We build injection moulding presses of 1,000 to 1,600 t and deliver them ready to run at the moulder's works. For these we need a large top-entry take-out robot that lifts the moulding out of the open mould, carries it over the guard and sets it down, turned from upright to face down.

1. Volume: 80 a year.
2. Payload: 20 kg including the tool, with its centre of gravity up to 200 mm in front of the tool's mounting face.
3. Reach: with the tool upright, its mounting face reaches from 400 to 1,400 mm in front of the fixed platen's mould face. The wrist lowers 1,600 mm, to at least 1,500 mm below the platen's top. Sideways travel is 2,400 mm.
4. Time: 1,600 mm down or up in 1.5 s; 2,400 mm sideways in 2.5 s, round the clock.
5. Return to a pick point within 0.5 mm.
6. Space: at most 3,000 mm above the platen's top and 4,200 mm along the sideways travel. No support from the floor.
7. Mounting: on the platen's top, in eight M20 threads. They lie in two rows 310 mm apart, at 165 and 330 mm either side of the middle, the front row 30 mm behind the mould face.
8. Mass: at most 1,200 kg, hoisted in one piece.
9. Supply: three-phase 220 V, 4.5 kW; air at 0.49 MPa.
10. Press signals to EUROMAP 67. The sideways position from which the press may close can be set anywhere from 1,300 to 1,700 mm.
11. If power or air fails, neither load nor wrist may drop.
12. Oil mist is normal. All guides can be greased without dismantling.
13. The maker has turning, gear cutting, milling to 3 m, slideway grinding to 4 m, sheet and plate work, welding, moulding and assembly. Outside suppliers offer castings, forgings, extrusions, stampings, heat treatment, coatings, electronics and standard machine elements.

---

**Everything hangs off one foot**

The only support is a bolt pattern 660 by 310 mm, and the load travels 2.4 m sideways and up to 1.4 m in front of it. I estimate the moving parts at 448 kg with payload, of which saddle, arm and load make 171 kg. Masses stay estimates until the first machine is weighed.

I give each axis some margin: 2,700 mm sideways, 1,220 crosswise and 1,800 down. With the carriage at the far end, its 4.4 kN acts 2,245 mm beyond the foot, a moment of 9.9 kN m. Beam and pedestal add some 4 kN m by their own weight. Shared over the bolts by distance, the farthest M20 takes about 6 kN. With the saddle fully out, its 1,678 N acts 1,675 mm in front of the traverse beam's middle and twists it by 2.8 kN m. The frame brings this to about 4 kN m, which adds some 3 kN at that bolt.

So the traverse beam is a closed box, 250 x 180 x 10, on a tapering pedestal of 10 mm plate. A casting this long would need a large pattern for 80 pieces a year; laser-cut plates and sawn box need none. Six long size 35 blocks run on two rails 190 mm apart. The 4 kN m makes a couple of 21 kN, or 7 kN a block.

**An arm under three metres**

A single sliding arm is the simplest answer. With its guide blocks, stop and belt clamp arranged as I need them, the lowered arm's top still stands 1,505 mm above the platen. Add the 1,600 mm stroke and the raised arm is 3,105 mm high, which is too much. I therefore use two stages of 900 mm. A belt loop on the first stage is held to the saddle on one run and to the second stage on the other, so the wrist moves twice as far as the first stage. The highest point, the arm's cable chain, is about 2,655 mm up.

The doubling has its price: each kilogram on the second stage counts twice in the motor's holding torque. Both stages are aluminium 6063 extrusions, about 150 m of each a year, with rail seats milled afterwards. The second stage's tube weighs 11 kg; in steel it would be 32 kg and raise the holding torque from 4.1 to 5.3 N m.

The arm hangs between two crosswise beams, 50 x 150 x 6. One 100 x 150 x 6 beam with the arm 215 mm to its side would carry 361 N m of twist. At the brief's reach that moves the lowered wrist sideways by about 1.6 mm. The pair puts the arm within 17 mm of the middle and sags 0.8 mm at full reach (1,678 N on 1,505 mm, 10.7 million mm⁴ together).

The saddle is bolted up from 20 mm plates of 6061, milled and pinned. Both hanging plates rise through the bridge to brace the back plate, which carries the first stage's blocks. Unbraced, the upper blocks would give about 0.4 mm in a hard crosswise start, and the wrist 2 mm.

**Straight seats on long weldments**

The traverse weldment is longer than our mills, so its seats are ground. It is stress relieved and straightened, its foot is ground, and then both rail seats and their shoulders in one holding. Only 0.5 mm is allowed for this, so straightening must be good to about 0.3 mm. The crosswise frame does fit a mill. Its base is ground and reamed first, and rail and rack seats are then cut from that datum. Threads are made after welding.

**Three drives**

Traverse: 2,400 mm in 2.5 s at 1.36 m/s needs 1.84 m/s², or 824 N. A 1.5 kW induction motor on an inverter, with a 5:1 reducer and a 91.7 mm pulley, gives 10.1 x 5 x 0.95 / 0.0458 = 1,047 N rated and 1.8 times that at peak. A rack would need another long ground seat on the beam; an open toothed belt needs only a clamp at each end. It is tensioned to 2,000 N, above the 1,884 N peak, so neither span goes slack.

Crosswise: this axis moves up to the moulding and pulls it off, so it gets a 750 W servo, a 10:1 reducer and a 30-tooth pinion on a ground rack. Here the rack's seat is cut in the rails' own set-up. Rated force is 757 N, and the pinion's mount shifts 1.5 mm each way to set backlash.

Vertical: a 2 kW servo through 15:1 gives 1,980 N on the first stage. Weight takes 1,334 N and the brief's acceleration another 328 N, so 1,662 N in all, before rotor inertia. At peak the belt's tight span reaches some 6.8 kN and, wrapped 130° round an idler, loads it with 12.3 kN. The idler's 30 mm axle has an 80 mm flange on four M8. The moment at the plate is 12.3 x 32, or about 395 N m; 64 kN of clamping keeps the joint shut to 680 N m.

Flip: payload 271 mm from the pivot makes 53 N m, about 55 with the flip's own weight. A 63 mm cylinder on a 49 mm crank holds 59 N m upright from its rod side, and an end lock adds 90 for upward starts.

**Stopping without dropping**

At 1.36 m/s the moving 448 kg carry about 0.41 kJ. Each end of the traverse has a 500 J absorber of 40 mm stroke. At 80 % efficiency it pushes with nearly 13 kN, 78 mm above the beam, hence the gusseted end brackets. The vertical motor's 15 N m brake holds against 4.1 N m. If air or power fails, the flip's lines are vented and pilot check valves shut in the cylinder. The crosswise axis is level and has no holding brake; its drive shorts the windings.

The press may close when either the arm is up or the carriage is in the outside zone. A switch reads a 1,500 mm steel cam behind the beam, whose start can be set from 1,264 to 1,764 mm.

**Cables, assembly and service**

Mains, press signals and air run in a closed chain with dividers; open chains serve saddle and arm. Guides, motors, reducers, rack, belts, absorbers, chains, pneumatics and switchgear are bought.

Assembly goes from beam and rails to carriage, crosswise frame, traverse drive and saddle. The two stages are joined on the bench, lowered through the saddle and held by a hoist until their belts are clamped. Wrist, control gear and covers follow. For hoisting, the saddle stands at the inner end of its stroke, and a steel transport lock bolts its bridge to one crosswise beam, with two M8 at each end; a lashing could slip and let some 150 kg run along the frame. Even with the frame on end the lock would carry 1.5 kN, at most 2.2 kN a screw, and an M8 shears at some 17 kN. Once the robot is bolted down, the lock is turned over and hangs on its beam screws, clear of the saddle; the other two screws go back into the bridge's edge. For service the traverse motor draws off rearward under the control box. Each of the 16 guide blocks has its own nipple.

**Against the brief**

- Volume: only the two profiles need dies; the shop hours for 80 a year are still to be added up.
- Payload: met for holding the load upright, 55 N m at rest and about 71 in an upward start, against 149 N m with the end lock. Swinging a full load back up has only the cylinder's 59 N m; less about a tenth for seal friction, that is 53 against 55, a miss. It needs a larger bore or a longer crank, and is then to be tested.
- Reach: met, 341 to 1,561 mm in front, 1,800 mm of lowering to 1,714 below the platen's top, 2,700 sideways.
- Times: met within the motors' peak force, 824 of 1,884 N sideways and 1,662 of 4,456 N vertically, before rotor inertia; motor heat round the clock is to be tested, and the life of guides, bearings and belts calculated.
- 0.5 mm return: to be tested.
- Space: met, about 2,655 mm high and 3.8 m along the travel, with no floor support.
- Mounting: met, on the given threads.
- Mass: about 1,030 kg estimated; to be weighed.
- Supply: 220 V and 0.49 MPa met. Motor ratings total 4.25 kW at the shaft; the draw over a cycle, with losses and the 24 V supply, is to be tested against 4.5 kW.
- EUROMAP 67: connector and signals provided, to be tested on a press. Closing position: met.
- Power or air loss: brake and check valves hold arm and wrist, to be proved with full load; first the jolt on the flip when the brake stops a descending arm has to be worked out. Missed for a moulding on vacuum cups: the ejectors stop without air and may stop without power, so before release each cup tool must also get spring-closed clamps strong enough to hold the moulding alone. Where they grip and with what force has to be worked out for each moulding. A gripper has only one air line, so it too must close by spring.
- Oil mist: sealed bearings and coated parts, to be tested. Missed for the control box: its fan moves unfiltered air through open slots, so it must get filters or closed cooling. Greasing: met; the second stage's blocks are reached with the arm lowered.

Some weak spots stay open. The centre of mass lies outside the foot, so the robot must hang from its three eyes until bolted down. The model still lacks the cup tools' spring-closed clamps. Without a counterbalance, the vertical motor holds two thirds of its rated torque whenever its brake is open. At its lowest setting the zone cam ends 64 mm past the stroke, while a full crash runs 122; the arm-up switch must then give the signal, until the cam is made some 70 mm longer.

design.py (build123d, millimetres) builds the pieces and their assembly, and ends with product, the parts list, where each made piece names the folder of its shop programs. Part 1 of 5:

FILE: design.py
"""Large top-entry take-out robot for an injection moulding press: traverse, crosswise frame, telescopic arm, flip wrist."""
import math
from collections import defaultdict
from contextlib import contextmanager
from functools import cache

from build123d import *


X, Y, Z = Vector(1, 0, 0), Vector(0, 1, 0), Vector(0, 0, 1)


def grid(xs, ys):
    return [(x, y) for x in xs for y in ys]


def both(v):
    return (-v, v)


def moved(points, du, dv):
    return [(u + du, v + dv) for u, v in points]


def corners(circle):
    """Four holes at 45 degrees on a bolt circle."""
    return grid(both(circle / 8**0.5), both(circle / 8**0.5))


# ---- Screws: coarse pitch, clearance hole (ISO 273), head and key of ISO 4762, head of ISO 7380
PITCH = {3: 0.5, 4: 0.7, 5: 0.8, 6: 1, 8: 1.25, 10: 1.5, 12: 1.75, 16: 2, 20: 2.5}
CLEAR = {3: 3.4, 4: 4.5, 5: 5.5, 6: 6.6, 8: 9, 10: 11, 12: 13.5, 16: 17.5, 20: 22}
CAP_HEAD = {4: (7, 3), 5: (8.5, 4), 6: (10, 5), 8: (13, 6), 10: (16, 8), 12: (18, 10), 16: (24, 14), 20: (30, 17)}
BUTTON_HEAD = {3: (5.7, 2), 4: (7.6, 2.5), 5: (9.5, 3), 6: (10.5, 4), 8: (14, 5), 10: (17.5, 6)}
COUNTERBORE = {6: (11, 6.5), 8: (15, 9)}
CLINCH = {4: (5.4, 7.9, 2), 5: (6.4, 8.7, 2), 6: (8.7, 11, 4)}  # hole, body and height of a clinch nut
WEDGE_WASHER = {6: (6.5, 10.8, 1.8), 10: (10.7, 16.6, 2.5)}  # DIN 25201-4
LEAD_IN, KEY_PLAY, KEYWAY_R, SET_SCREW_L, STUD_D, LUG_RING_T, LUG_REACH = 0.5, 0.3, 0.5, 8, 5, 1, 18

TRAVERSE_STROKE, CROSS_STROKE, STAGE_STROKE, FLIP_ANGLE = 2700, 1220, 900, 90
CROSS_OUT, TRIP = 300, 5  # a limit switch trips this far beyond its stroke
PAYLOAD_KG = 20
DOWEL_D, DOWEL_L, DOWEL_IN, DOWEL_HOLE = 10, 20, 12, 16  # ISO 2338; how deep it is pressed in, and its blind hole
DIAMOND_SHANK, DIAMOND_HEAD = 10.02, 8  # p6, and the head, whose step keeps the pin in its hole

# ---- End stops, each good for an overrun at full speed and load. Hydraulic absorbers take the traverse (414 J), the vertical axis
#      (250 J with rotor and weight) and a fall of the second stage (440 J); two cellular buffers at each end take the saddle (75 J)
ABSORBER_D, ABSORBER_PITCH, ABSORBER_STROKE, ABSORBER_REACH, ABSORBER_BODY, ABSORBER_ROD = 25, 1.5, 40, 83, 70, 10
ABSORBER_CAP, ABSORBER_BUTTON, ABSORBER_TAIL = (28, 32), (26, 8), (12, 14)  # diameter and length of each
ABSORBER_NOSE = ABSORBER_REACH - ABSORBER_CAP[1] - ABSORBER_BUTTON[1] - ABSORBER_STROKE
HOLDER_L, HOLDER_W, HOLDER_H, HOLDER_AXIS, HOLDER_SCREWS = 60, 56, 46, 28, grid(both(20), both(20))
BUFFER_D, BUFFER_L, BUFFER_STUD = 40, 40, 14  # it gives 28
Y_FREE, X_FREE, Z_FREE = 20, 25, 10  # from the end of a stroke to its stop

# ---- Pedestal; x from the left end of the foot
FACE_STOCK = 0.5  # ground off foot, rail pads and frame base after welding, as no mill here takes a whole beam
FOOT_X, FOOT_L, FOOT_W, FOOT_T = 55, 725, 370, 25 - FACE_STOCK
FOOT_BOLTS = grid([FOOT_L / 2 + x for x in (-330, -165, 165, 330)], both(155))
FOOT_WINDOW = (520, 140)
PLATEN_Z = 27.5  # the face of the platen, above the tips of the foot bolts; all other heights count from this face
PEDESTAL_L, PEDESTAL_W, PEDESTAL_H, PEDESTAL_T = 2365, 240, 550, 10
KNEE_Z, TIP_Z, BELLY_R = 155, 435, 30
WEB_W = PEDESTAL_W - 2 * PEDESTAL_T
DIAPHRAGMS, RIBS, RIB_H = (300, 565), (1200, 1850), 170

# ---- Traverse beam; x from its left end
BEAM_L, BEAM_W, BEAM_H, BEAM_R = 3500, 250, 180, 12
BEAM_WALL = 10
BEAM_TOP = PEDESTAL_H + BEAM_H
EYE_PLATE_T, EYE_PLATE_H, EYE_REACH, EYE_HOLE, EYE_XS, EYE_Z = 20, 100, 80, (48, 30), (780, 2350), 85  # lifting eyes
PAD_W, PAD_T = 60, 20 - FACE_STOCK
EDGE_W, EDGE_H = 8 - FACE_STOCK, 5  # the strip on each pad that its rail lies against
PAD_Y = (BEAM_W - PAD_W) / 2
CAP_T, CAP_SCREWS = 5, grid(both(BEAM_W / 2 - 6), (40, 140))

# ---- End brackets; x outward from the beam's end, z from its top face
POST_T, POST_W, ABSORBER_Z, CAP_TIP = 20, 34, 78, 127
GUSSET_T, GUSSET_H, GUSSET_REACH, GUSSET_TIP, GUSSET_SLOPE = 8, 70, 62, 6, 30
GUSSET_WAIST, GUSSET_R, GUSSET_HEEL, ANCHOR_H, NOTCH_PLAY = 24, 5, 26, 42, 0.4
BRACKET_L, BRACKET_W, BRACKET_FOOT = 76, 116, 12
BRACKET_BOLTS = moved(grid(both(22), both(42)), -BRACKET_L / 2, 0)

# ---- Profile rails: width, height, screw, counterbore and its depth, length, first screw and screw pitch, the block's height, width,
#      length, body length, hole spacing and ground clearance, and the depth of its threads
GUIDE = {
    35: dict(w=34, h=29, m=8, bore=(14, 12), length=3440, first=60, pitch=80, H=55, W=70, L=138, body=106, holes=(72, 50), under=7.5, depth=12),
    25: dict(w=23, h=22, m=6, bore=(11, 9), length=1720, first=20, pitch=60, H=40, W=48, L=84, body=58, holes=(35, 35), under=5.5, depth=8),
    20: dict(w=20, h=17.5, m=5, bore=(9.5, 8.5), length=1780, first=20, pitch=60, H=30, W=44, L=77, body=50, holes=(36, 32), under=4.6, depth=6),
}

# Every block has a nipple of its own, M6 to DIN 71412: on the traverse in its end, on the other axes in the plate over its top port
NIPPLE_DOWN, NIPPLE_THREAD, NIPPLE_ELBOW, GUN_HOLE = 7, 5.5, 9.5, 16
TOP_PORT, TOP_PORT_D = {size: GUIDE[size]["L"] / 2 - 6.5 for size in (25, 20)}, 9


def rail_holes(size):
    g = GUIDE[size]
    return range(g["first"], g["length"], g["pitch"])


def block_holes(size):
    along, across = GUIDE[size]["holes"]
    return grid(both(along / 2), both(across / 2))


Y_RAIL_X, Y_RAIL_Z = (BEAM_L - rail_holes(35)[0] - rail_holes(35)[-1]) / 2, BEAM_TOP + PAD_T  # the screws lie evenly about the beam's middle

# ---- Belt drive, the same on the traverse and the vertical axis: HTD 8M belt, 36 teeth
BELT_W, BELT_T, BELT_PITCH, TEETH = 50, 4, 8, 36
PITCH_D = TEETH * BELT_PITCH / math.pi
PULLEY_D, PULLEY_FLANGE, PULLEY_W = 90.3, 99, 58
BELT_OFF = 32  # from the drive plate's face to the middle of the belt
IDLER_D, IDLER_W, IDLER_SPREAD, OMEGA_RISE = 100, 56, 59, 85  # 100: the least on the back of a high-flex 8M belt
BELT_PRESS = 0.2  # the tensioned belt bears on the idlers
BELT_BELOW = OMEGA_RISE + IDLER_D / 2 - BELT_PRESS
DISC_D, DISC_T = 130, 6
BEARING_BORE, BEARING_D, BEARING_W, BEARING_RING_D, BEARING_SEAT = 20, 47, 14, 28.6, 46.98  # 6204-2RS in a seat to N7
PIN_COLLAR, PIN_FIT, PIN_SHORT, PIN_THREAD, WASHER_D, WASHER_T = 27, 19.98, 0.5, 16, 24, 2
# An idler runs on two 6206-2RS and a flanged axle, which four M8 of class 12.9 clamp to the plate with 64 kN: the joint stays shut to
# 680 N m, against 395 N m from the vertical belt at peak torque. The flange lies inside the idler's rim
AXLE_D, AXLE_BEARING_D, AXLE_BEARING_W, AXLE_RING_D, RING_CORNER = 30, 62, 16, 40, 1
AXLE_FIT, IDLER_SEAT, AXLE_FILLET, AXLE_COLLAR, AXLE_PILOT, AXLE_WASHER_T = AXLE_D - 0.02, AXLE_BEARING_D - 0.02, 0.8, 37, 16, 3
FLANGE_D, FLANGE_T, FLANGE_SCREWS, FLANGE_ROOM = 80, 14, corners(60), 1.5
IDLER_FROM, AXLE_SHOULDER = BELT_OFF - IDLER_W / 2, FLANGE_T + 1
IDLER_RECESS, SPACER_PLAY = AXLE_SHOULDER - IDLER_FROM, 0.2
CLAMP_L, CLAMP_W, CLAMP_H, CLAMP_PLATE_T, DRAW_BELOW, TAKE_UP = 60, 74, 34, 10, 14, 10
CLAMP_SCREWS = grid(both(20), both(31))
GROOVE_W, GROOVE_DEPTH, GROOVES, SHIM_SIDE, SHIM_SLOT = 5.2, 3.5, 7, 40, 13
PLATE_T = 20
SPIGOT_PLAY = 0.1  # the seats of the two large reducers are beyond the boring head and are milled

# ---- Planetary reducers of frames 115, 142 and 80, and their motors, by catalogue; the traverse motor is IEC 90L with flange FF165
REDUCER = {
    "traverse": dict(side=115, length=135, adapter=200, adapter_l=12, spigot=110, circle=130, m=8, shaft=32, shaft_l=80.5, shoulder=23, key=(10, 3), ratio=5),
    "vertical": dict(side=142, length=147, adapter=142, adapter_l=55, spigot=130, circle=165, m=10, shaft=40, shaft_l=80.5, shoulder=23, key=(12, 3), ratio=15),
    "crosswise": dict(side=80, length=115, adapter=80, adapter_l=30, spigot=60, circle=70, m=6, shaft=20, shaft_l=49.5, shoulder=24, key=(6, 2.5), ratio=10),
}
MOTOR = {
    "traverse": dict(flange=200, body=176, length=250, tail=(176, 90), spigot=130, circle=165, m=10, shaft=24, shaft_l=50, key=(8, 3), torque=10.1, overload=1.8, rpm=1420, clocked=-90),
    "vertical": dict(flange=130, body=130, length=150, tail=(90, 45), spigot=110, circle=145, m=8, shaft=22, shaft_l=50, key=(6, 2.5), torque=6.37, overload=2.25, rpm=3000, clocked=90),
    "crosswise": dict(flange=80, body=80, length=100, tail=(64, 25), spigot=70, circle=90, m=5, shaft=19, shaft_l=35, key=(6, 2.5), torque=2.39, overload=3, rpm=3000, clocked=0),
}
POWER_PLUG, ENCODER_PLUG = {"vertical": (190, 58, -98), "crosswise": (58, 0, -79)}, {"vertical": (83, 0, -36), "crosswise": (52, 0, -112)}
MOTOR_FLANGE_T, HUB_SCREW, PULLEY_SCREW, GEAR_EFFICIENCY = 12, 14, 10, 0.95

# ---- Traverse carriage; x from its middle
CARRIAGE_X, CARRIAGE_L, CARRIAGE_W, CARRIAGE_T = 325, 520, 340, 28.5
CARRIAGE_Z = Y_RAIL_Z + GUIDE[35]["H"]
CARRIAGE_TOP = CARRIAGE_Z + CARRIAGE_T
Y_BLOCKS = grid((-190, 0, 190), both(PAD_Y))
CARRIAGE_SCREWS = [(x + u, y + v) for x, y in Y_BLOCKS for u, v in block_holes(35)]
STRIKER_W, STRIKER_T, STRIKER_ZS, STRIKER_SCREWS = 64, 6, (-12, 28), grid(both(22), [CARRIAGE_T / 2])  # z from the carriage's underside
CARRIAGE_NOTCH = (CAP_TIP + Y_FREE + STRIKER_T - CARRIAGE_X + CARRIAGE_L / 2, 96)  # the striker on its floor meets the absorber at home
STRIKER_SEATS = [(CARRIAGE_NOTCH[0] - CARRIAGE_L / 2, -X), (CARRIAGE_L / 2, X)]
CARRIAGE_WINDOW, KEY_HOLE = (230, 100, 10), 13  # a long key reaches each idler's end screw from the front
Y_BELT_Z = BEAM_TOP + CLAMP_H + BELT_T
Y_DRIVE_Z = Y_BELT_Z + BELT_BELOW
DRIVE_PLATE_W, DRIVE_TONGUE_W, DRIVE_LUG_H, DRIVE_SCREWS = 280, 2 * IDLER_SPREAD + FLANGE_D + 4, 35, both(128)
# Two limit switches stay on through all the overtravel. Two slow-down switches come on SLOW_RUN before the ends of the stroke,
# which the inverter needs to brake from full speed; the first also marks home
Y_LIMITS, Y_SLOWS, Y_DOG_H, Y_LIMIT_L, Y_SLOW_L, SLOW_RUN = grid(both(112), [-48]), grid(both(156), [48]), 40, 125, 300, 240
Y_SENSORS = Y_LIMITS + Y_SLOWS
Y_LIMIT_DOGS, Y_SLOW_DOGS = [[(CARRIAGE_X + x + run + math.copysign(1, x) * (beyond + length / 2), y) for (x, y), run in zip(switches, (0, TRAVERSE_STROKE))]
                             for switches, beyond, length in ((Y_LIMITS, TRIP, Y_LIMIT_L), (Y_SLOWS, -SLOW_RUN, Y_SLOW_L))]
ZONE_SWITCH, ZONE_X, ZONE_TOP, ZONE_L, ZONE_W, ZONE_H, ZONE_SLOT_Z = (-89, 140), 1700, 748, 1500, 25, 58, -45
ZONE_PITCH, ZONE_FIRST, ZONE_THREADS, ZONE_SLOTS = 125, 1750, 13, 4
ZONE_HOLES = [ZONE_FIRST + ZONE_PITCH * k for k in range(ZONE_THREADS)]
ZONE_SLOT_XS = [(k + 0.5) * ZONE_L / ZONE_SLOTS for k in range(ZONE_SLOTS)]

# ---- Crosswise frame; y as on the product, z from its underside
BASE_T, BASE_LAND = 12 - FACE_STOCK, 10  # the plate that joins both beams over the carriage, and its land for their welds
BASE_WINDOW, BASE_HOLE = 160, 16
FRAME_X, FRAME_W, FRAME_Z = 305, 480, CARRIAGE_TOP + BASE_T
FRAME_FRONT, FRAME_REAR = -2220, 520
TUBE_W, TUBE_H, TUBE_R = 50, 150, 10
TUBE_WALL = 6
TUBE_X, FRAME_TOP = (FRAME_W - TUBE_W) / 2, FRAME_Z + TUBE_H
TIE_T, TIE_DIP = 10, 8
FRAME_BOLTS, FRAME_DOWELS, X_RAIL_Y = (-95, 95, 148), grid(both(165), [-150]), -1912
STRIP_W, STRIP_T, STRIP_YS = 40, 10, (-1966, -138)
SHOULDER_H, SEAT_STOCK = 3, 5.5  # a rail's reference edge, and what is taken off its seat after welding
X_TRAY_W, X_TRAY_REAR, X_TRAY_LIP, X_TRAY_SCREWS = 160, -185, 14, [-2150 + 380 * k for k in range(6)]
SKIN_T, SHEET_T, HEAVY_T, SHELF_T, CHAIN_BRACKET_T = 1.5, 2, 3, 4, 5

# ---- Saddle; x and y from the axis of the arm, z as on the product
ARM_X, ARM_Y = 322, -755
BRIDGE_Z = FRAME_TOP + STRIP_T + GUIDE[25]["H"]
BRIDGE_TOP = BRIDGE_Z + PLATE_T
BRIDGE_XS, BRIDGE_YS, SADDLE_Y = (-262, 334), (-175, 202), 20
TAIL_XS, TAIL_Y = (-198, 166), 245  # the bridge closes behind the back plate
X_BLOCKS = grid([FRAME_X + x - ARM_X for x in both(TUBE_X)], [SADDLE_Y + y for y in both(130)])
X_NIPPLES = [(x, y + math.copysign(TOP_PORT[25], SADDLE_Y - y)) for x, y in X_BLOCKS]
BRIDGE_SCREWS = [(x + u, y + v) for x, y in X_BLOCKS for u, v in block_holes(25)]
HANGER_XS, HANGER_Z, HANGER_REAR = (-130, 124), 668, 205
MOTOR_PLATE_FRONT, SIDE_PLATE_FRONT = -135, -55
BACK_Y, BACK_TOP = HANGER_REAR - PLATE_T, 1404
HORN_Y, HORN_TIP, HORN_TOP, HORN_R = 120, 40, 1270, 11  # both hanging plates rise through the bridge and brace the back plate
WINDOW_XS, WINDOW_YS, HORN_ROOM = (HANGER_XS[0] - 1, HANGER_XS[1] + 1), (-122, HANGER_REAR + 4), PLATE_T + 3
HANGER_LINES, HANGER_SCREW_YS, HANGER_DOWEL_Y = (HANGER_XS[0] - PLATE_T / 2, HANGER_XS[1] + PLATE_T / 2), (-40, 25, 88), 57
HANGER_SCREWS = grid(HANGER_LINES, HANGER_SCREW_YS)
BACK_SCREWS = (704, 860, 1010, 1120, 1245)
Z_DRIVE_Y, Z_DRIVE_Z = -55, 752
Z_BELT_X, Z_BELT_Y = HANGER_XS[0] + BELT_OFF, Z_DRIVE_Y + BELT_BELOW
GUARD_Z, GUARD_H, GUARD_DEPTH, GUARD_REACH, GUARD_SCREWS = 655, 375, 77, 80, (722, 845, 990)
GUARD_SIGHT = (-122, 841, 11)  # a sight hole, too small for a finger
GUARD_FLOOR_T, GUARD_FLOOR_SCREWS = 12, (44, -125)  # the x of the floor's screw in the front, and the y of the one in the side
LOOM_X, LOOM_OFF, LOOM_DS, LOOM_TIES, TIE_HOLE = -68, 16, (11, 7), (782, 878), 6.3  # the vertical motor's cables, in front of the guard
X_SENSORS, Z_SENSORS, CABLE_HOLE = grid([-199], (3, -130)), (900, 1120), (-179, 43, 32)
SENSOR_L, SENSOR_PITCH, SENSOR_GAP = 70, 1, 3
DOG_L, DOG_W, DOG_H, DOG_SCREW_IN = 60, 16, 12, 12
X_DOG_Z, X_DOG_H, X_DOG_SPAN = 132, 16, (-12, 23)
DOG_OFF = TRIP + DOG_L / 2
X_DOGS = [ARM_Y + X_SENSORS[0][1] + CROSS_OUT + DOG_OFF, ARM_Y + X_SENSORS[1][1] + CROSS_OUT - CROSS_STROKE - DOG_OFF]
Z_DOGS = (Z_SENSORS[0] - DOG_OFF, Z_SENSORS[1] + STAGE_STROKE + DOG_OFF)
UP_SWITCH_Y, UP_SWITCH_H, UP_BRACKET_XS, UP_BRACKET_W, UP_BRACKET_SCREWS = -10, 55, (-184, -85), 28, (-175, -157)  # the arm-up switch
STOP_T, STOP_W, STOP_H, STOP_BOLTS = 48, 40, 74, both(13)
STOP_OFF = BUFFER_L + X_FREE + STOP_T / 2
X_STOPS = (ARM_Y + BRIDGE_YS[0] + CROSS_OUT - CROSS_STROKE - STOP_OFF, ARM_Y + BRIDGE_YS[1] + CROSS_OUT + STOP_OFF)
X_BUFFERS = [([(FRAME_X + x - ARM_X, y, PLATE_T / 2) for x in both(TUBE_X)], way) for y, way in zip(BRIDGE_YS, (-Y, Y))]
# The transport lock joins the bridge's edge to the far beam, with the saddle at the inner end of its stroke
LOCK_AT, LOCK_Z, LOCK_T, LOCK_MARGIN, LOCK_SCREWS = 60, 125, 10, 12, both(30)
LOCK_Y, LOCK_STEP, LOCK_RISE = ARM_Y + CROSS_OUT + LOCK_AT, FRAME_X - FRAME_W / 2 - ARM_X - BRIDGE_XS[0], BRIDGE_Z + PLATE_T / 2 - FRAME_Z - LOCK_Z
BRIDGE_LOCK = [(BRIDGE_XS[0], LOCK_AT + v, PLATE_T / 2) for v in LOCK_SCREWS]
VALVE_AT, VALVE_SIZE = (-184, 125), (60, 90, 60)
DUMP_AT, DUMP_SIZE = (-90, 1195), (40, 80, 56)  # the flip's dump valve, on the back plate
EJECTOR_AT, EJECTOR_SIZE = grid((-55, 65), [-148]), (22, 80, 45)

# ---- Rack and pinion
MODULE, PINION_TEETH, PINION_W, BACKLASH = 2, 30, 26, 0.12
RACK_SIDE, RACK_TEETH, RACK_Z, LEDGE_W, LEDGE_H, LEDGE_BACK = 24, 224, 971, 22, 16.5, 4
RACK_L = RACK_TEETH * MODULE * math.pi
NEAR_FACE = FRAME_X + FRAME_W / 2
RACK_X = NEAR_FACE + LEDGE_BACK
RACK_Y = ARM_Y + SADDLE_Y - 161.5 * MODULE * math.pi
RACK_SCREWS = [(9, RACK_L / 2 + 20 * MODULE * math.pi * k) for k in range(-5, 6)]
PINION_X = RACK_X + RACK_SIDE - MODULE + MODULE * PINION_TEETH / 2 - ARM_X
MOUNT_W, MOUNT_L, MOUNT_H, MOUNT_FLOOR, MOUNT_BORE, MOUNT_SCREWS = 96, 140, 36, 12, 84, grid(both(32), both(56))
MESH_TAKE_UP = 1.5  # the mount shifts this far each way on its screws, to set the backlash

# ---- Tall cover over the pinion drive; from its front inner lower corner
COVER_Y, COVER_Z, COVER_L, COVER_W, COVER_H, COVER_BEVEL = -2218, 932, 2406, 160, 372, 46
SLOT_FROM, SLOT_TO, SLOT_Z, SLOT_H = 90, 2330, 246, 44
COVER_SCREW_Y, COVER_SCREW_ZS = 30, [COVER_H / 2 + z for z in both(64)]
COVER_FLANGE, COVER_FOOT_Y, COVER_FEET = 45, 18, (15, 48)
PANEL_Z, PANEL_H, PANEL_LIP, PANEL_T, PANEL_SCREWS = 248, 150, 40, 3, both(50)  # a stock aluminium channel, by its middle
PANEL_SCREW_ZS = [PANEL_Z + z for z in PANEL_SCREWS]

# ---- Control box; from the middle of its floor's front edge
BOX_RISE, BOX_SPACER_D = 15, 18  # it stands on spacers, behind the skirt of its hood, so that the traverse motor passes under it
BOX_Y, BOX_Z, BOX_L, BOX_H, BOX_BEVEL, BOX_FLOOR_L, BOX_STEP = 200, FRAME_TOP + BOX_RISE, 510, 330, 39, 330, 65
LAMP_AT = (480, 229)
BOX_FLANGE, HOOD_SCREWS, BOX_SCREWS = 36, grid((40, 180), [24]), grid(both(TUBE_X), (40, 170, 300))
# Control gear: middle, the height that it stands on, and its width, depth and height
RELAY_SIZE = (23, 100, 110)
GEAR = {
    "Inverter": (-162, 112, 0, 90, 160, 150),
    "Vertical servo drive": (-75, 112, 0, 70, 170, 180),
    "Crosswise servo drive": (0, 112, 0, 55, 150, 160),
    "Motion controller": (65, 112, 0, 45, 150, 140),
    "Power supply": (130, 112, 0, 40, 115, 125),
    "Breaker": (-205, 418, BOX_STEP, 54, 85, 75),
    "Contactor": (-153, 418, BOX_STEP, 45, 80, 90),
    "Second contactor": (-106, 418, BOX_STEP, 45, 80, 90),
    "Safety relay": (-58, 418, BOX_STEP, 45, 100, 110),
    "Stop relay": (-22, 418, BOX_STEP, *RELAY_SIZE),
    "Gate relay": (3, 418, BOX_STEP, *RELAY_SIZE),
    "Fence relay": (28, 418, BOX_STEP, *RELAY_SIZE),
    "Mould area relay": (53, 418, BOX_STEP, *RELAY_SIZE),
    "Terminal block": (108, 418, BOX_STEP, 80, 110, 45),
    "Braking resistor": (200, 418, BOX_STEP, 60, 130, 30),
}
LUG, LUG_T = 14, 3
BOARD_AT, BOARD_L, BOARD_W, BOARD_R, BOARD_T, BOARD_HOLES, STANDOFF_H = (-100, 268), 220, 90, 3, 1.6, grid((-104, 0, 104), both(39)), 12
BOARD_PLUGS = {"supply": (-85, -36), "coils": (50, -36), "traverse brake": (-88, 36), "vertical brake": (-68, 36), "press": (50, 36)}
FAN_AT, FAN_SIDE, FAN_T, FAN_SCREWS, BUTTON_AT = (-60, 249), 120, 25, grid(both(52.5), both(52.5)), (120, 235)
GROMMET_D, FLOOR_GROMMET, FRONT_GROMMET, PANEL_HOLE = 48, (105, 270), (-170, 230), 22.3
CHASSIS_EARTH, HOOD_EARTH = (50, 305, 0), (-FRAME_W / 2, 450, 265)
DECK_YS, DECK_SCREWS = (-130, 170), grid(both(TUBE_X), (-60, 121))

# ---- Telescopic arm; x and y from its axis, z as on the product
ARM_W, ARM_D, ARM_Z, ARM_TOP = 80, 70, 440, 2360
ARM_FLUTE = (26, 1.2)  # the shallow flute down its front face
ARM_WALLS = (8, 6, 10)  # sides, front and rear
TANG_SCREWS, TUBE_HOLE_Z, TUBE_HOLE_D = grid(both(23), (460, 479, 498)), 1760, 25
ARM_RAIL_Z, ARM_BLOCKS = 565, (660, 1300)
STAGE_W, STAGE_D, STAGE_Y = 120, 80, ARM_D / 2 + GUIDE[20]["H"]
STAGE_WALL, STAGE_FRONT_WALL, STAGE_RAIL_WALL, STAGE_WEBS, STAGE_BOSS, STAGE_BOSS_YS = 5, 7, 10, (24, 28), 14, (32, 62)
STAGE_REAR, STAGE_SIDE_Y = STAGE_Y + STAGE_D, STAGE_Y + 20
LAND_H, LAND_W, PROFILE_STOCK = 2, 10, 1  # the rails' reference edges on both profiles, and what is milled off their seats
SHROUD_XS, SHROUD_YS, SHROUD_Z, SHROUD_TOP = (61, 118), (-50, 72), 565, 2405
SHROUD_SCREWS = ([72], (-15, 55))
END_T, END_SCREWS = 16, grid(both(STAGE_W / 2 - STAGE_BOSS / 2), (STAGE_Y + 9, STAGE_REAR - 9))
STAGE_Z, STAGE_TOP = SHROUD_Z + END_T, SHROUD_TOP - END_T
STAGE_RAIL_Z, STAGE_RAIL_X, STAGE_BLOCKS = 640, 36, (730, 1230)
BACK_BLOCK_SCREWS = [(x + v, z + u) for x, z in grid(both(STAGE_RAIL_X), STAGE_BLOCKS) for u, v in block_holes(25)]
BACK_NIPPLES, ARM_NIPPLES = moved(grid(both(STAGE_RAIL_X), STAGE_BLOCKS), 0, TOP_PORT[25]), moved(grid([0], ARM_BLOCKS), 0, TOP_PORT[20])
ARM_BLOCK_SCREWS = [(v, z + u) for z in ARM_BLOCKS for u, v in block_holes(20)]
Z_CLAMPS = (SHROUD_Z - CLAMP_L / 2, STAGE_TOP - TAKE_UP - CLAMP_L / 2)  # the lower one bears the arm from under its end plate
HOLDER_OFF, Z_STOP_X = ABSORBER_REACH + HOLDER_L / 2, -91
Z_STOPS = (STAGE_Z + Z_FREE + HOLDER_OFF, STAGE_TOP - STAGE_STROKE - Z_FREE - HOLDER_OFF)  # their absorbers meet the stage's end plates
CATCH_T, CATCH_Z, CATCH_H, CATCH_SCREWS = 16, 900, 170, (-20, -60, -110, -150)
ARM_STOP_Z = CATCH_Z + STAGE_STROKE + Z_FREE + ABSORBER_STROKE + TRIP + HOLDER_OFF  # met only if the doubling belt lets go

# ---- Doubling belt
LOOP_W, LOOP_X, LOOP_Y, LOOP_ZS, LOOP_HUB = 20, 90, 10, (640, 2328), 32
LOOP_PLATE_T, LOOP_PLATE_H, LOOP_PLATE_FRONT, LOOP_SLOTS, LOOP_TAKE_UP = 12, 90, -30, both(28), 8
LOOP_DRAW = (STAGE_W / 2 + LOOP_PLATE_T / 2, LOOP_Y)
GRIP_W, GRIP_L, GRIP_T, TOOTHED_T, GRIP_SCREWS = 44, 60, 6, 10, grid(both(15.5), both(20))
SADDLE_GRIP_Z, SADDLE_GRIP_BOLTS = 1150, both(15)
ARM_GRIP_Z, ARM_GRIP_D, ARM_GRIP_BOLTS, ARM_GRIP_SEAT = 2150, 22, both(7), 22

# ---- Wrist; from the middle of its pivot
PIVOT_Z, WRIST_GAP, CHEEK_T, CHEEK_W, CHEEK_NOSE = 86, 84, 16, 84, 31
HEAD_H, HEAD_SCREWS, HOSE_SCREWS = 40, both(25), grid(both(27), [-27])  # the two in front take the hose clips of a tool
HEAD_Z = ARM_Z - HEAD_H - PIVOT_Z
TANG_H, TANG_PLAY, HEAD_BORE, OUTLET_H, HEAD_DOWELS = 72, 1, (8, 24), 34, both(11)
TIE_PIN_D, STOP_PIN, CYLINDER_PIN = 16, (0, 70), (-12, 290)
FLOW_VALVES, FLOW_PORTS, FLOW_PORT_REACH, CHEEK_WINDOWS = (111, 246), (22, 46), 22, (178,)
PILOT_PORTS, PILOT_REACH = (34, 46), 15
COUPLERS, ELBOW_OFF, ELBOW_REACH, TOOL_SOCKET = grid([31], (220, 190, 160)), 9, 16, (28, 252)  # two for vacuum, one for air
CRANK, CRANK_PIN_D, CRANK_LOCK_X, EYE_W, FORK_W, FORK_FLOOR = (-40, 28), 12, 26, 21.6, 22, 13
FLIP_W, FLIP_HUB, FLIP_FACE, FLIP_TOP, SHIM_T = WRIST_GAP - 2.2, 26, 55, 74, 1
TOOL_W, TOOL_H, TOOL_T, TOOL_Z = 120, 92, 16, -36
TOOL_SCREWS, TOOL_HOLES = grid(both(27), [0]), grid((-48, -16, 16, 48), [-26]) + grid(both(50), [44])
TOOL_DOWELS, TOOL_DOWEL_D = grid(both(50), [20]), 6  # H7, for the pins that locate a tool
BORE, BARREL_D, BARREL_FROM, BARREL_TO, ROD_D, REAR_EYE_W, AIR_MPA = 63, 70, 22, 192, 20, 40, 0.49
CYLINDER_L = math.dist(CYLINDER_PIN, CRANK)
CYLINDER_STROKE = math.dist(CYLINDER_PIN, (-CRANK[1], CRANK[0])) - CYLINDER_L

# ---- Cable chains: pitch, height, width, cheek, lid or crossbar, the end bracket's tail and its screws, the links that move as one;
#      in degrees, how far a link bends, how far the last one gives backward, and the sag at each hinge of the free span
CHAIN = {"closed": dict(pitch=31, h=55, w=100, cheek=5, lid=3, tail=65, screws=(48, 25), together=2, bend=30, back=2, sag=0.12),
         "wide": dict(pitch=62, h=50, w=100, cheek=5, bar=(38, 4), tail=65, screws=(48, 25), together=1, bend=36, back=15, sag=0),
         "narrow": dict(pitch=46, h=35, w=63, cheek=4, bar=(28, 3), tail=52, screws=(38, 14), together=1, bend=36, back=15, sag=0)}
LINK_LAP, LINK_SEAM, LINK_LEAN, LINK_KNEE, LINK_PIN = 10, 1, 20, 3, 14  # the closed chain's plates lap past each pin, and its outer seams lean
DIVIDER_YS, DIVIDER_T = both(20), 1.5  # in every second link they keep the mains and the air apart from the signals
CHAIN_LIFT, CHAIN_FOOT_T, CHAIN_PLAY = 4, 5, 0.2
Y_CHAIN_Y, Y_CHAIN_FIXED, Y_CHAIN_MOVING, Y_CHAIN_R, Y_CHAIN_LINKS = 470, (1945, 680), (560, 1085), 150, 68
X_CHAIN_X, X_CHAIN_FIXED, X_CHAIN_MOVING, X_CHAIN_R, X_CHAIN_LINKS = 10, -1150, -835, 112, 20
Z_CHAIN_Y, Z_CHAIN_ARM, Z_CHAIN_SADDLE, Z_CHAIN_R, Z_CHAIN_LINKS = -77.5, (3, 1940), (-150, 1170), 120, 50
CLOSED_FOOT, WIDE_FOOT, NARROW_FOOT = (c["h"] / 2 + CHAIN_LIFT for c in CHAIN.values())
Y_TRAY_XS, Y_TRAY_W, Y_TRAY_LIP, TRAY_ARMS = (1850, 3430), 150, 35, (2000, 2650, 3300)
TRAY_ARM_W, TRAY_ARM_T, TRAY_ARM_LEG, TRAY_ARM_BOLTS, TRAY_SCREW_Y = 80, 8, 80, grid(both(25), [-42]), 62
Y_TRAY_Z = Y_CHAIN_FIXED[1] - CLOSED_FOOT - SHEET_T
CHANNEL_Z, CHANNEL_TOP, CHANNEL_DEPTH, CHANNEL_LIP, CHANNEL_LIP_Z, CHANNEL_TIES = 1834, 2168, 80, 18, 1893, (1853, 1871)
CHANNEL_WEB, CHANNEL_SCREWS = Z_CHAIN_ARM[0] + NARROW_FOOT + SHEET_T, grid([-23], (1855, 2140))
STAND_X, STAND_FOOT, STAND_SCREWS = 182, 44, grid([150], both(35))
X_EAR_XS, X_EAR_SCREWS = (X_CHAIN_X - 45 - ARM_X, -212), grid((-250, -224), [-32])
Z_POST_FOOT, Z_POST_SCREWS = 39, grid([-202], [Z_CHAIN_Y + y for y in (-4, 20)])

# ---- Supply behind the beam
SHELF_X, SHELF_Z, SHELF_L, SHELF_DEPTH, SHELF_H, SHELF_SCREWS = 1640, 560, 260, 135, 90, grid(both(100), [70])
# Connector housings by size: flange, panel cut-out and screws. 32A is that of EUROMAP 67, with its 50 contacts. No two are of one size
HOUSING = {"10B": ((43, 93), (35, 65), grid(both(16), both(41.5))), "32A": ((56, 102), (48.5, 74), grid(both(21), both(46))),
           "6B": ((43, 80), (35, 52), grid(both(16), both(35)))}
SOCKETS, SOCKET_Y = {"Socket": (-80, "10B"), "Press socket": (0, "32A"), "Pendant socket": (66, "6B")}, 76  # the first takes the mains
FENCE_X, FENCE_THREAD, FENCE_BACK = 110, 16, 14  # an M12 socket, on a thread M16 x 1.5
SOCKET_BACK, GLAND_TOP, SHELF_EARTH = 36, 58, (-116, 110, 0)
REGULATOR_AT, REGULATOR_SCREWS = (1380, 660), both(20)


# ======================================================================================================================
# Features

def facing(point, way):
    return Plane(origin=point, z_dir=way).location


def on_x(x, points):
    return [(x, y, z) for y, z in points]


def on_y(y, points):
    return [(x, y, z) for x, z in points]


def on_z(z, points):
    return [(x, y, z) for x, y in points]


def slab(xs, ys, zs, mode=Mode.ADD):
    """A block between two values on each axis."""
    with Locations((min(xs), min(ys), min(zs))):
        Box(max(xs) - min(xs), max(ys) - min(ys), max(zs) - min(zs), align=Align.MIN, mode=mode)


def bosses(points, way, d, length, mode=Mode.ADD):
    with Locations(*[facing(p, way) for p in points]):
        Cylinder(d / 2, length, align=(Align.CENTER, Align.CENTER, Align.MIN), mode=mode)


def holes(points, way, d, depth):
    bosses(points, way, d, depth, Mode.SUBTRACT)


def sink(points, way, mouth, d):
    """A countersink of 90 degrees on a hole of diameter d."""
    with Locations(*[facing(p, way) for p in points]):
        Cone(mouth / 2, d / 2, (mouth - d) / 2, align=(Align.CENTER, Align.CENTER, Align.MIN), mode=Mode.SUBTRACT)


def seats(points, way, d, depth):
    """A reamed or bored seat with its lead-in."""
    holes(points, way, d, depth)
    sink(points, way, d + 2 * LEAD_IN, d)


def clear(points, way, m, depth, head=None):
    """Clearance holes for metric screws; head: "bored" or "sunk"."""
    holes(points, way, CLEAR[m], depth)
    if head == "bored":
        holes(points, way, *COUNTERBORE[m])
    if head == "sunk":
        sink(points, way, 2.24 * m, CLEAR[m])


def tap(points, way, m, depth, blind=False):
    """Tapped holes; a blind one is drilled three pitches deeper."""
    holes(points, way, m, depth)
    if blind:
        holes(points, way, round(m - PITCH[m], 1), depth + 3 * PITCH[m])


def dowel_holes(points, way, depth=DOWEL_HOLE):
    seats(points, way, DOWEL_D, depth)


def dog_screws(length=DOG_L):
    return both(length / 2 - DOG_SCREW_IN)


def clinch_holes(m, points, behind, t):
    """For clinch nuts that stand on these points, behind the sheet."""
    holes(points, -behind, CLINCH[m][0], t)


def outline(points, plane=Plane.XY):
    """A polygon; a third number rounds that corner."""
    with BuildSketch(plane) as sketch:
        Polygon(*[p[:2] for p in points], align=None)
        for u, v, *radius in points:
            if radius:
                fillet(sketch.vertices().sort_by_distance((u, v, 0))[0], radius[0])
    return sketch.sketch


def rectangle(us, vs, radius=0, plane=Plane.XY):
    return outline([(u, v, radius)[:3 if radius else 2] for u, v in ((us[0], vs[0]), (us[1], vs[0]), (us[1], vs[1]), (us[0], vs[1]))], plane)


def folded(path, t, plane, radius=None):
    """The section of a bent sheet that lies to the left of a path; the inner radius is one thickness unless given."""
    r, spots = radius or t, [Vector(*p) for p in path]
    ways = [(b - a).normalized() for a, b in zip(spots, spots[1:])]
    near, far = [], []
    for k, spot in enumerate(spots):
        before, after = ways[max(k - 1, 0)], ways[min(k, len(ways) - 1)]
        other = spot + Z.cross(before + after) * (t / (1 + before.dot(after)))
        turn = before.cross(after).Z
        radii = ((r + t,), (r,)) if turn > 1e-6 else ((r,), (r + t,)) if turn < -1e-6 else ((), ())
        near.append((spot.X, spot.Y, *radii[0]))
        far.append((other.X, other.Y, *radii[1]))
    return outline(near + far[::-1], plane)


def slots(points, length, width, plane, angle=0):
    with BuildSketch(plane) as sketch:
        with Locations(*points):
            SlotOverall(length, width, rotation=angle)
    return sketch.sketch


def across_y(y):
    """The x-z plane at y."""
    return Plane.XZ.offset(-y)


def turned(profile, mode=Mode.ADD):
    """Revolves a profile of (radius, z) about z."""
    revolve(outline(profile, Plane.XZ), Axis.Z, mode=mode)


# ======================================================================================================================
# Pedestal and traverse beam

BELLY = [(FOOT_L, FOOT_T), (FOOT_L, KNEE_Z), (PEDESTAL_L, TIP_Z), (PEDESTAL_L, PEDESTAL_H)]


@cache
def make_foot(stock=0):
    with BuildPart() as foot:
        top, t = Plane.XY.offset(FOOT_T), FOOT_T + stock
        extrude(rectangle((0, FOOT_L), both(FOOT_W / 2), 5, top), t, dir=-Z)
        extrude(rectangle([FOOT_L / 2 + x for x in both(FOOT_WINDOW[0] / 2)], both(FOOT_WINDOW[1] / 2), 30, top), t, dir=-Z, mode=Mode.SUBTRACT)
        clear(on_z(FOOT_T, FOOT_BOLTS), -Z, 20, t)
    return foot.part


@cache
def make_pedestal_side():
    with BuildPart() as side:
        shape = [(0, FOOT_T), BELLY[0], (*BELLY[1], BELLY_R), (*BELLY[2], BELLY_R + PEDESTAL_T), BELLY[3], (0, PEDESTAL_H)]
        extrude(outline(shape, Plane.XZ), PEDESTAL_T / 2, both=True)
    return side.part


@cache
def make_pedestal_belly():
    with BuildPart() as belly:
        extrude(folded(BELLY, PEDESTAL_T, Plane.XZ, BELLY_R), WEB_W / 2, both=True)
    return belly.part


@cache
def make_pedestal_back():
    with BuildPart() as back:
        extrude(rectangle(both(WEB_W / 2), (0, PEDESTAL_H - FOOT_T), plane=Plane.YZ), PEDESTAL_T, dir=X)
    return back.part


@cache
def make_web(height):
    """A diaphragm or rib from the top of the pedestal down, with its corners snipped for the weld beads."""
    with BuildPart() as web:
        with BuildSketch(Plane.YZ) as sketch:
            Rectangle(WEB_W, height, align=(Align.CENTER, Align.MAX))
            chamfer(sketch.vertices(), 15)
            with Locations((0, -height / 2)):
                SlotOverall(height * 0.6, min(height, WEB_W) * 0.5, rotation=90, mode=Mode.SUBTRACT)
        extrude(amount=PEDESTAL_T)
    return web.part


def make_diaphragm():
    return make_web(PEDESTAL_H - FOOT_T)


def make_rib():
    return make_web(RIB_H)


@cache
def make_lifting_eye():
    """For a shackle. Two on the beam and one on the frame lie round the centre of mass when the carriage is at home."""
    with BuildPart() as eye:
        (reach, d), h = EYE_HOLE, EYE_PLATE_H / 2
        extrude(outline([(0, -h), (EYE_REACH, 20 - h, 25), (EYE_REACH, h - 20, 25), (0, h)], Plane.YZ), EYE_PLATE_T / 2, both=True)
        holes([(EYE_PLATE_T / 2, reach, 0)], -X, d, EYE_PLATE_T)
    return eye.part


def box_section(w, h, wall, radius, plane):
    with BuildSketch(plane) as sketch:
        with Locations((0, h / 2)):
            RectangleRounded(w, h, radius)
            RectangleRounded(w - 2 * wall, h - 2 * wall, radius - wall, mode=Mode.SUBTRACT)
    return sketch.sketch


@cache
def make_traverse_beam():
    with BuildPart() as beam:
        extrude(box_section(BEAM_W, BEAM_H, BEAM_WALL, BEAM_R, Plane.YZ), BEAM_L, dir=X)
        tap(on_z(BEAM_H, [p for x in (BRACKET_L, BEAM_L) for p in moved(BRACKET_BOLTS, x, 0)]), -Z, 12, BEAM_WALL)
        for dogs, length in ((Y_LIMIT_DOGS, Y_LIMIT_L), (Y_SLOW_DOGS, Y_SLOW_L)):
            tap(on_z(BEAM_H, [(x + u, y) for x, y in dogs for u in dog_screws(length)]), -Z, 5, BEAM_WALL)
        tap(on_x(0, CAP_SCREWS), X, 4, 10, blind=True)
        tap(on_x(BEAM_L, CAP_SCREWS), -X, 4, 10, blind=True)
        arms = [p for x in TRAY_ARMS for p in moved(TRAY_ARM_BOLTS, x, Y_TRAY_Z - PEDESTAL_H)]
        supply = moved(SHELF_SCREWS, SHELF_X, SHELF_Z - PEDESTAL_H) + [(REGULATOR_AT[0] + x, REGULATOR_AT[1] - PEDESTAL_H) for x in REGULATOR_SCREWS]
        tap(on_y(BEAM_W / 2, arms), -Y, 8, BEAM_WALL)
        tap(on_y(BEAM_W / 2, supply + grid(ZONE_HOLES, [ZONE_TOP + ZONE_SLOT_Z - PEDESTAL_H])), -Y, 6, BEAM_WALL)
    return beam.part


@cache
def make_rail_pad():
    """One bar, as long as the beam; under the rail's shoulder, toward the other rail, it stays as drawn."""
    with BuildPart() as pad:
        extrude(rectangle(both(PAD_W / 2), (0, PAD_T), plane=Plane.YZ), BEAM_L, dir=X)
        slab((0, BEAM_L), (GUIDE[35]["w"] / 2, PAD_W / 2), (PAD_T, PAD_T + FACE_STOCK))
        tap([(Y_RAIL_X + x, 0, PAD_T) for x in rail_holes(35)], -Z, 8, PAD_T)
    return pad.part


@cache
def make_rail_shoulder():
    """Set to a straightedge on the straightened beam and stitch-welded along its back; its face, on y = 0, is ground with the seat."""
    with BuildPart() as shoulder:
        extrude(rectangle((0, EDGE_W), (0, EDGE_H), plane=Plane.YZ), BEAM_L, dir=X)
    return shoulder.part


@cache
def make_end_cap():
    with BuildPart() as cap:
        extrude(rectangle(both(BEAM_W / 2), (0, BEAM_H + PAD_T), 3, Plane.YZ), CAP_T, dir=X)
        extrude(rectangle(both(POST_W / 2), (BEAM_H + 10, BEAM_H + 2 * PAD_T), 5, Plane.YZ), CAP_T, dir=X, mode=Mode.SUBTRACT)
        clear(on_x(CAP_T, CAP_SCREWS), -X, 4, CAP_T, "sunk")
    return cap.part


@cache
def make_end_bracket_foot():
    """Post and anchor stand in its two notches, flush with its underside, and are welded between the gussets."""
    with BuildPart() as foot:
        extrude(rectangle((-BRACKET_L, 0), both(BRACKET_W / 2), 8), BRACKET_FOOT, dir=Z)
        for xs in ((-POST_T, 0), (-BRACKET_L, BRACKET_FOOT - BRACKET_L)):
            slab(xs, both((POST_W + NOTCH_PLAY) / 2), (0, BRACKET_FOOT), Mode.SUBTRACT)
        clear(on_z(BRACKET_FOOT, BRACKET_BOLTS), -Z, 12, BRACKET_FOOT)
    return foot.part


@cache
def make_end_bracket_post():
    """Carries the shock absorber, and below it the head of the belt's draw bolt."""
    with BuildPart() as post:
        slab((-POST_T, 0), both(POST_W / 2), (0, ABSORBER_Z))
        bosses([(0, 0, ABSORBER_Z)], -X, POST_W, POST_T)
        clear([(0, 0, CLAMP_H - DRAW_BELOW)], -X, 12, POST_T)
        tap([(0, 0, ABSORBER_Z)], -X, ABSORBER_D, POST_T)  # M25 x 1.5
    return post.part


@cache
def make_end_bracket_anchor():
    """The draw bolt pulls the belt's clamp and its shims against this plate."""
    with BuildPart() as anchor:
        w = POST_W / 2
        extrude(outline([(-w, 0), (w, 0), (w, ANCHOR_H, 8), (-w, ANCHOR_H, 8)], Plane.YZ.offset(-BRACKET_L)), BRACKET_FOOT, dir=X)
        clear([(-BRACKET_L, 0, CLAMP_H - DRAW_BELOW)], X, 12, BRACKET_FOOT)
    return anchor.part

@cache
def make_end_bracket_gusset():
    """Its heel braces the post against foot and anchor; its horn shields the absorber's thread and rod."""
    with BuildPart() as gusset:
        tip = GUSSET_H - GUSSET_TIP
        waist = tip - (GUSSET_REACH - GUSSET_WAIST) * math.tan(math.radians(GUSSET_SLOPE))
        shape = [(0, BRACKET_FOOT), (0, GUSSET_H), (-GUSSET_REACH, GUSSET_H, 2), (-GUSSET_REACH, tip, 2), (-GUSSET_WAIST, waist, GUSSET_R),
                 (-BRACKET_L, GUSSET_HEEL), (-BRACKET_L, BRACKET_FOOT)]
        extrude(outline(shape, Plane.XZ), GUSSET_T / 2, both=True)
    return gusset.part


def tooth_grooves(belt_w, plane):
    """For a belt that runs along the plane's x."""
    return slots([((k - GROOVES // 2) * BELT_PITCH, 0) for k in range(GROOVES)], belt_w + 5, GROOVE_W, plane, 90)


@cache
def make_belt_clamp():
    """The belt's teeth lie in the grooves; a draw bolt pulls the +x end solid against its anchor or its shims."""
    with BuildPart() as clamp:
        extrude(rectangle(both(CLAMP_L / 2), both(CLAMP_W / 2)), CLAMP_H, dir=-Z)
        extrude(tooth_grooves(BELT_W, Plane.XY), GROOVE_DEPTH, dir=-Z, mode=Mode.SUBTRACT)
        tap(on_z(0, CLAMP_SCREWS), -Z, 6, 16, blind=True)
        tap([(CLAMP_L / 2, 0, -DRAW_BELOW)], -X, 12, 40, blind=True)
    return clamp.part


@cache
def make_clamp_plate():
    with BuildPart() as plate:
        extrude(rectangle(both(CLAMP_L / 2), both(CLAMP_W / 2)), CLAMP_PLATE_T, dir=Z)
        clear(on_z(CLAMP_PLATE_T, CLAMP_SCREWS), -Z, 6, CLAMP_PLATE_T)
    return plate.part


@cache
def make_dog(length, height, span=both(DOG_W / 2)):
    """The steel target of an inductive switch."""
    with BuildPart() as dog:
        extrude(rectangle(both(length / 2), span), height, dir=Z)
        clear(on_z(height, grid(dog_screws(length), [0])), -Z, 5, height, "sunk")
    return dog.part


def make_traverse_dog():
    return make_dog(Y_LIMIT_L, Y_DOG_H)


def make_slow_dog():
    return make_dog(Y_SLOW_L, Y_DOG_H)


def make_crosswise_dog():
    return make_dog(DOG_L, X_DOG_H, X_DOG_SPAN)


def make_vertical_dog():
    return make_dog(DOG_L, DOG_H)


@cache
def make_zone_cam():
    """An angle on the beam's rear face; each slot spans one pitch of the beam's threads."""
    with BuildPart() as cam:
        extrude(folded([(ZONE_W, 0), (0, 0), (0, -ZONE_H)], HEAVY_T, Plane.YZ), ZONE_L, dir=X)
        extrude(slots(grid(ZONE_SLOT_XS, [ZONE_SLOT_Z]), ZONE_PITCH + CLEAR[6], CLEAR[6], Plane.XZ), HEAVY_T, dir=Y, mode=Mode.SUBTRACT)
    return cam.part


def chain_screws(kind):
    """The two screws of a chain's end bracket, along and across the chain from its pin."""
    along, across = CHAIN[kind]["screws"]
    return grid([-along], both(across))


# Clinch nuts take these screws in the thin trays
Y_TRAY_NUTS = 5, on_z(0, moved(chain_screws("closed"), Y_CHAIN_FIXED[0] - Y_TRAY_XS[0], 0)), -Z
X_TRAY_NUTS = 5, [(X_CHAIN_X - FRAME_X + TUBE_X + v, X_CHAIN_FIXED - u, -SHEET_T) for u, v in chain_screws("wide")], -Z
CHANNEL_NUTS = 5, [(CHANNEL_WEB, Z_CHAIN_Y + v, Z_CHAIN_ARM[1] + u - CHANNEL_Z) for u, v in chain_screws("narrow")], X


@cache
def make_tray_arm():
    with BuildPart() as arm:
        reach = Y_CHAIN_Y + Y_TRAY_W / 2 - BEAM_W / 2
        extrude(folded([(reach, 0), (0, 0), (0, -TRAY_ARM_LEG)], TRAY_ARM_T, Plane.YZ, 12), TRAY_ARM_W / 2, both=True)
        clear(on_y(TRAY_ARM_T, TRAY_ARM_BOLTS), -Y, 8, TRAY_ARM_T)
        tap([(0, Y_CHAIN_Y - BEAM_W / 2 + y, 0) for y in both(TRAY_SCREW_Y)], -Z, 6, TRAY_ARM_T)
    return arm.part


@cache
def make_traverse_tray():
    with BuildPart() as tray:
        half = Y_TRAY_W / 2
        extrude(folded([(-half, Y_TRAY_LIP), (-half, 0), (half, 0), (half, Y_TRAY_LIP)], SHEET_T, Plane.YZ), Y_TRAY_XS[1] - Y_TRAY_XS[0], dir=X)
        clear(on_z(SHEET_T, grid([x - Y_TRAY_XS[0] for x in TRAY_ARMS], both(TRAY_SCREW_Y))), -Z, 6, SHEET_T)
        clinch_holes(*Y_TRAY_NUTS, SHEET_T)
    return tray.part


@cache
def make_socket_shelf():
    with BuildPart() as shelf:
        extrude(folded([(0, SHELF_H), (0, 0), (SHELF_DEPTH, 0)], SHELF_T, Plane.YZ), SHELF_L / 2, both=True)
        clear(on_y(SHELF_T, SHELF_SCREWS), -Y, 6, SHELF_T)
        holes([SHELF_EARTH], Z, STUD_D, SHELF_T)
        holes([(FENCE_X, SOCKET_Y, 0)], Z, FENCE_THREAD + 0.3, SHELF_T)
        for x, size in SOCKETS.values():
            _, (w, l), screws = HOUSING[size]
            extrude(rectangle([x + u for u in both(w / 2)], [SOCKET_Y + v for v in both(l / 2)], 3), SHELF_T, dir=Z, mode=Mode.SUBTRACT)
            tap(on_z(0, moved(screws, x, SOCKET_Y)), Z, 4, SHELF_T)
    return shelf.part


# ======================================================================================================================
# Traverse carriage and the belt drive

IDLERS = [(u, -OMEGA_RISE) for u in both(IDLER_SPREAD)]  # along the belt and away from it, from the drive pulley


def drive_holes(gear, face):
    """The reducer's spigot and screws, and the pilots and screws of the two idler pins; face has z out of the plate and y away from the belt."""
    spots = lambda points: [face.from_local_coords((u, v, 0)) for u, v in points]
    back = lambda points: [p - face.z_dir * PLATE_T for p in spots(points)]
    seats(back([(0, 0)]), face.z_dir, gear["spigot"] + SPIGOT_PLAY, PLATE_T)
    clear(spots(corners(gear["circle"])), -face.z_dir, gear["m"], PLATE_T, "sunk")
    seats(spots(IDLERS), -face.z_dir, BEARING_BORE, PLATE_T)
    tap(spots([p for u, v in IDLERS for p in moved(FLANGE_SCREWS, u, v)]), -face.z_dir, 8, PLATE_T)


@cache
def make_carriage_plate():
    with BuildPart() as plate:
        x, y, (deep, wide) = CARRIAGE_L / 2, CARRIAGE_W / 2, CARRIAGE_NOTCH
        notch = [(-x, wide / 2, 5), (deep - x, wide / 2, 14), (deep - x, -wide / 2, 14), (-x, -wide / 2, 5)]
        extrude(outline([(-x, -y, 15), (x, -y, 15), (x, y, 15), (-x, y, 15), *notch]), CARRIAGE_T, dir=Z)
        long, wide, middle = CARRIAGE_WINDOW
        extrude(rectangle(both(long / 2), [middle + v for v in both(wide / 2)], 14), CARRIAGE_T, dir=Z, mode=Mode.SUBTRACT)
        clear(on_z(CARRIAGE_T, CARRIAGE_SCREWS), -Z, 8, CARRIAGE_T, "bored")
        tap(on_z(CARRIAGE_T, grid(DRIVE_SCREWS, [BELT_OFF + PLATE_T / 2])), -Z, 10, CARRIAGE_T)
        tap(on_z(CARRIAGE_T, moved(grid(both(TUBE_X), FRAME_BOLTS), FRAME_X - CARRIAGE_X, 0)), -Z, 12, CARRIAGE_T)
        dowel_holes(on_z(CARRIAGE_T, moved(FRAME_DOWELS, FRAME_X - CARRIAGE_X, 0)), -Z)
        tap(on_z(CARRIAGE_T, [*Y_SENSORS, ZONE_SWITCH]), -Z, 12, CARRIAGE_T)  # M12 x 1
        holes(on_y(-y, moved(IDLERS, 0, Y_DRIVE_Z - CARRIAGE_Z)), Y, KEY_HOLE, y)
        for seat, out in STRIKER_SEATS:
            tap(on_x(seat, STRIKER_SCREWS), -out, 6, 12, blind=True)
    return plate.part


@cache
def make_striker():
    """Reaches below the carriage plate, so that the whole of an absorber's cap meets it."""
    with BuildPart() as striker:
        extrude(rectangle(both(STRIKER_W / 2), STRIKER_ZS, 3, Plane.YZ), STRIKER_T, dir=X)
        clear(on_x(STRIKER_T, STRIKER_SCREWS), -X, 6, STRIKER_T)
    return striker.part


@cache
def make_drive_plate():
    """Stands on the carriage; its tongue carries the idlers down through the window. The origin is on the pulley's axis."""
    with BuildPart() as plate:
        seat, low, top = CARRIAGE_TOP - Y_DRIVE_Z, -OMEGA_RISE - FLANGE_D / 2 - 1, 68
        w, t = DRIVE_PLATE_W / 2, DRIVE_TONGUE_W / 2
        half = [(t, low, 8), (t, seat, 8), (w, seat), (w, seat + DRIVE_LUG_H, 2), (w - 32, seat + DRIVE_LUG_H, 8), (top + 5, top, 8)]
        extrude(outline(half + [(-u, *rest) for u, *rest in half[::-1]], Plane.XZ), PLATE_T, dir=Y)
        drive_holes(REDUCER["traverse"], Plane(origin=(0, 0, 0), x_dir=X, z_dir=-Y))
        clear([(x, PLATE_T / 2, seat) for x in DRIVE_SCREWS], Z, 10, DRIVE_LUG_H)
    return plate.part


@cache
def make_idler():
    """Its rim reaches over the flange of its pin, so that the belt runs between the bearings."""
    with BuildPart() as idler:
        r, seat, bore, rim, c = IDLER_D / 2, IDLER_SEAT / 2, AXLE_BEARING_D / 2 - 3, FLANGE_D / 2 + FLANGE_ROOM, LEAD_IN
        inner, outer = IDLER_RECESS + AXLE_BEARING_W, IDLER_W - AXLE_BEARING_W
        turned([(bore, inner), (seat, inner), (seat, IDLER_RECESS + c), (seat + c, IDLER_RECESS), (rim, IDLER_RECESS), (rim, c), (rim + c, 0), (r - 1, 0), (r, 1),
                (r, IDLER_W - 1), (r - 1, IDLER_W), (seat + c, IDLER_W), (seat, IDLER_W - c), (seat, outer), (bore, outer)])
    return idler.part


@cache
def make_idler_pin():
    """A flanged axle. Its pilot only locates it; a screw and washer clamp the inner rings against its collar."""
    with BuildPart() as pin:
        pilot, r, c, end = PIN_FIT / 2, AXLE_FIT / 2, LEAD_IN, IDLER_FROM + IDLER_W - PIN_SHORT
        turned([(0, -AXLE_PILOT), (pilot - c, -AXLE_PILOT), (pilot, c - AXLE_PILOT), (pilot, 0), (FLANGE_D / 2, 0), (FLANGE_D / 2, FLANGE_T), (AXLE_COLLAR / 2, FLANGE_T),
                (AXLE_COLLAR / 2, AXLE_SHOULDER), (r, AXLE_SHOULDER, AXLE_FILLET), (r, end - c), (r - c, end), (0, end)])
        clear(on_z(FLANGE_T, FLANGE_SCREWS), -Z, 8, FLANGE_T, "bored")
        tap([(0, 0, end)], -Z, 8, PIN_THREAD, blind=True)
    return pin.part


DOUBLING_PIN = (LOOP_PLATE_T - PIN_SHORT, LOOP_X - LOOP_HUB / 2 - STAGE_W / 2 - LOOP_PLATE_T)  # its stub and its collar


@cache
def make_doubling_pin():
    """A fixed axle: one screw and washer draw its stub into a plate, another clamps the inner rings against its collar."""
    with BuildPart() as pin:
        stub, collar = DOUBLING_PIN
        r, c, end = PIN_FIT / 2, LEAD_IN, collar + LOOP_HUB - PIN_SHORT
        turned([(0, -stub), (r - c, -stub), (r, c - stub), (r, 0), (PIN_COLLAR / 2, 0), (PIN_COLLAR / 2, collar), (r, collar), (r, end - c), (r - c, end), (0, end)])
        tap([(0, 0, end)], -Z, 8, PIN_THREAD, blind=True)
        tap([(0, 0, -stub)], Z, 8, PIN_THREAD, blind=True)
    return pin.part


@cache
def make_sleeve(bore, outside, length):
    with BuildPart() as sleeve:
        r, c = outside / 2, LEAD_IN
        turned([(bore / 2, 0), (r, 0), (r, length - c), (r - c, length), (bore / 2, length)])
    return sleeve.part


IDLER_SPACER = (AXLE_D + SPACER_PLAY, AXLE_COLLAR, IDLER_W - IDLER_RECESS - 2 * AXLE_BEARING_W)


def make_idler_spacer():
    return make_sleeve(*IDLER_SPACER)


@cache
def make_pulley_disc():
    """Holds a drive pulley against the shoulder of its shaft and shields the belt's nip."""
    with BuildPart() as disc:
        r, bore = DISC_D / 2, CLEAR[PULLEY_SCREW] / 2
        turned([(bore, 0), (r, 0), (r, DISC_T - 2), (r - 2, DISC_T), (bore, DISC_T)])
    return disc.part


# ======================================================================================================================
# Crosswise frame

def strip_threads(z, depth):
    """For the rail and the two stops; they are cut through strip and beam together."""
    tap([(0, X_RAIL_Y + y, z) for y in rail_holes(25)], -Z, 6, depth)
    tap([(0, y + v, z) for y in X_STOPS for v in STOP_BOLTS], -Z, 8, depth)
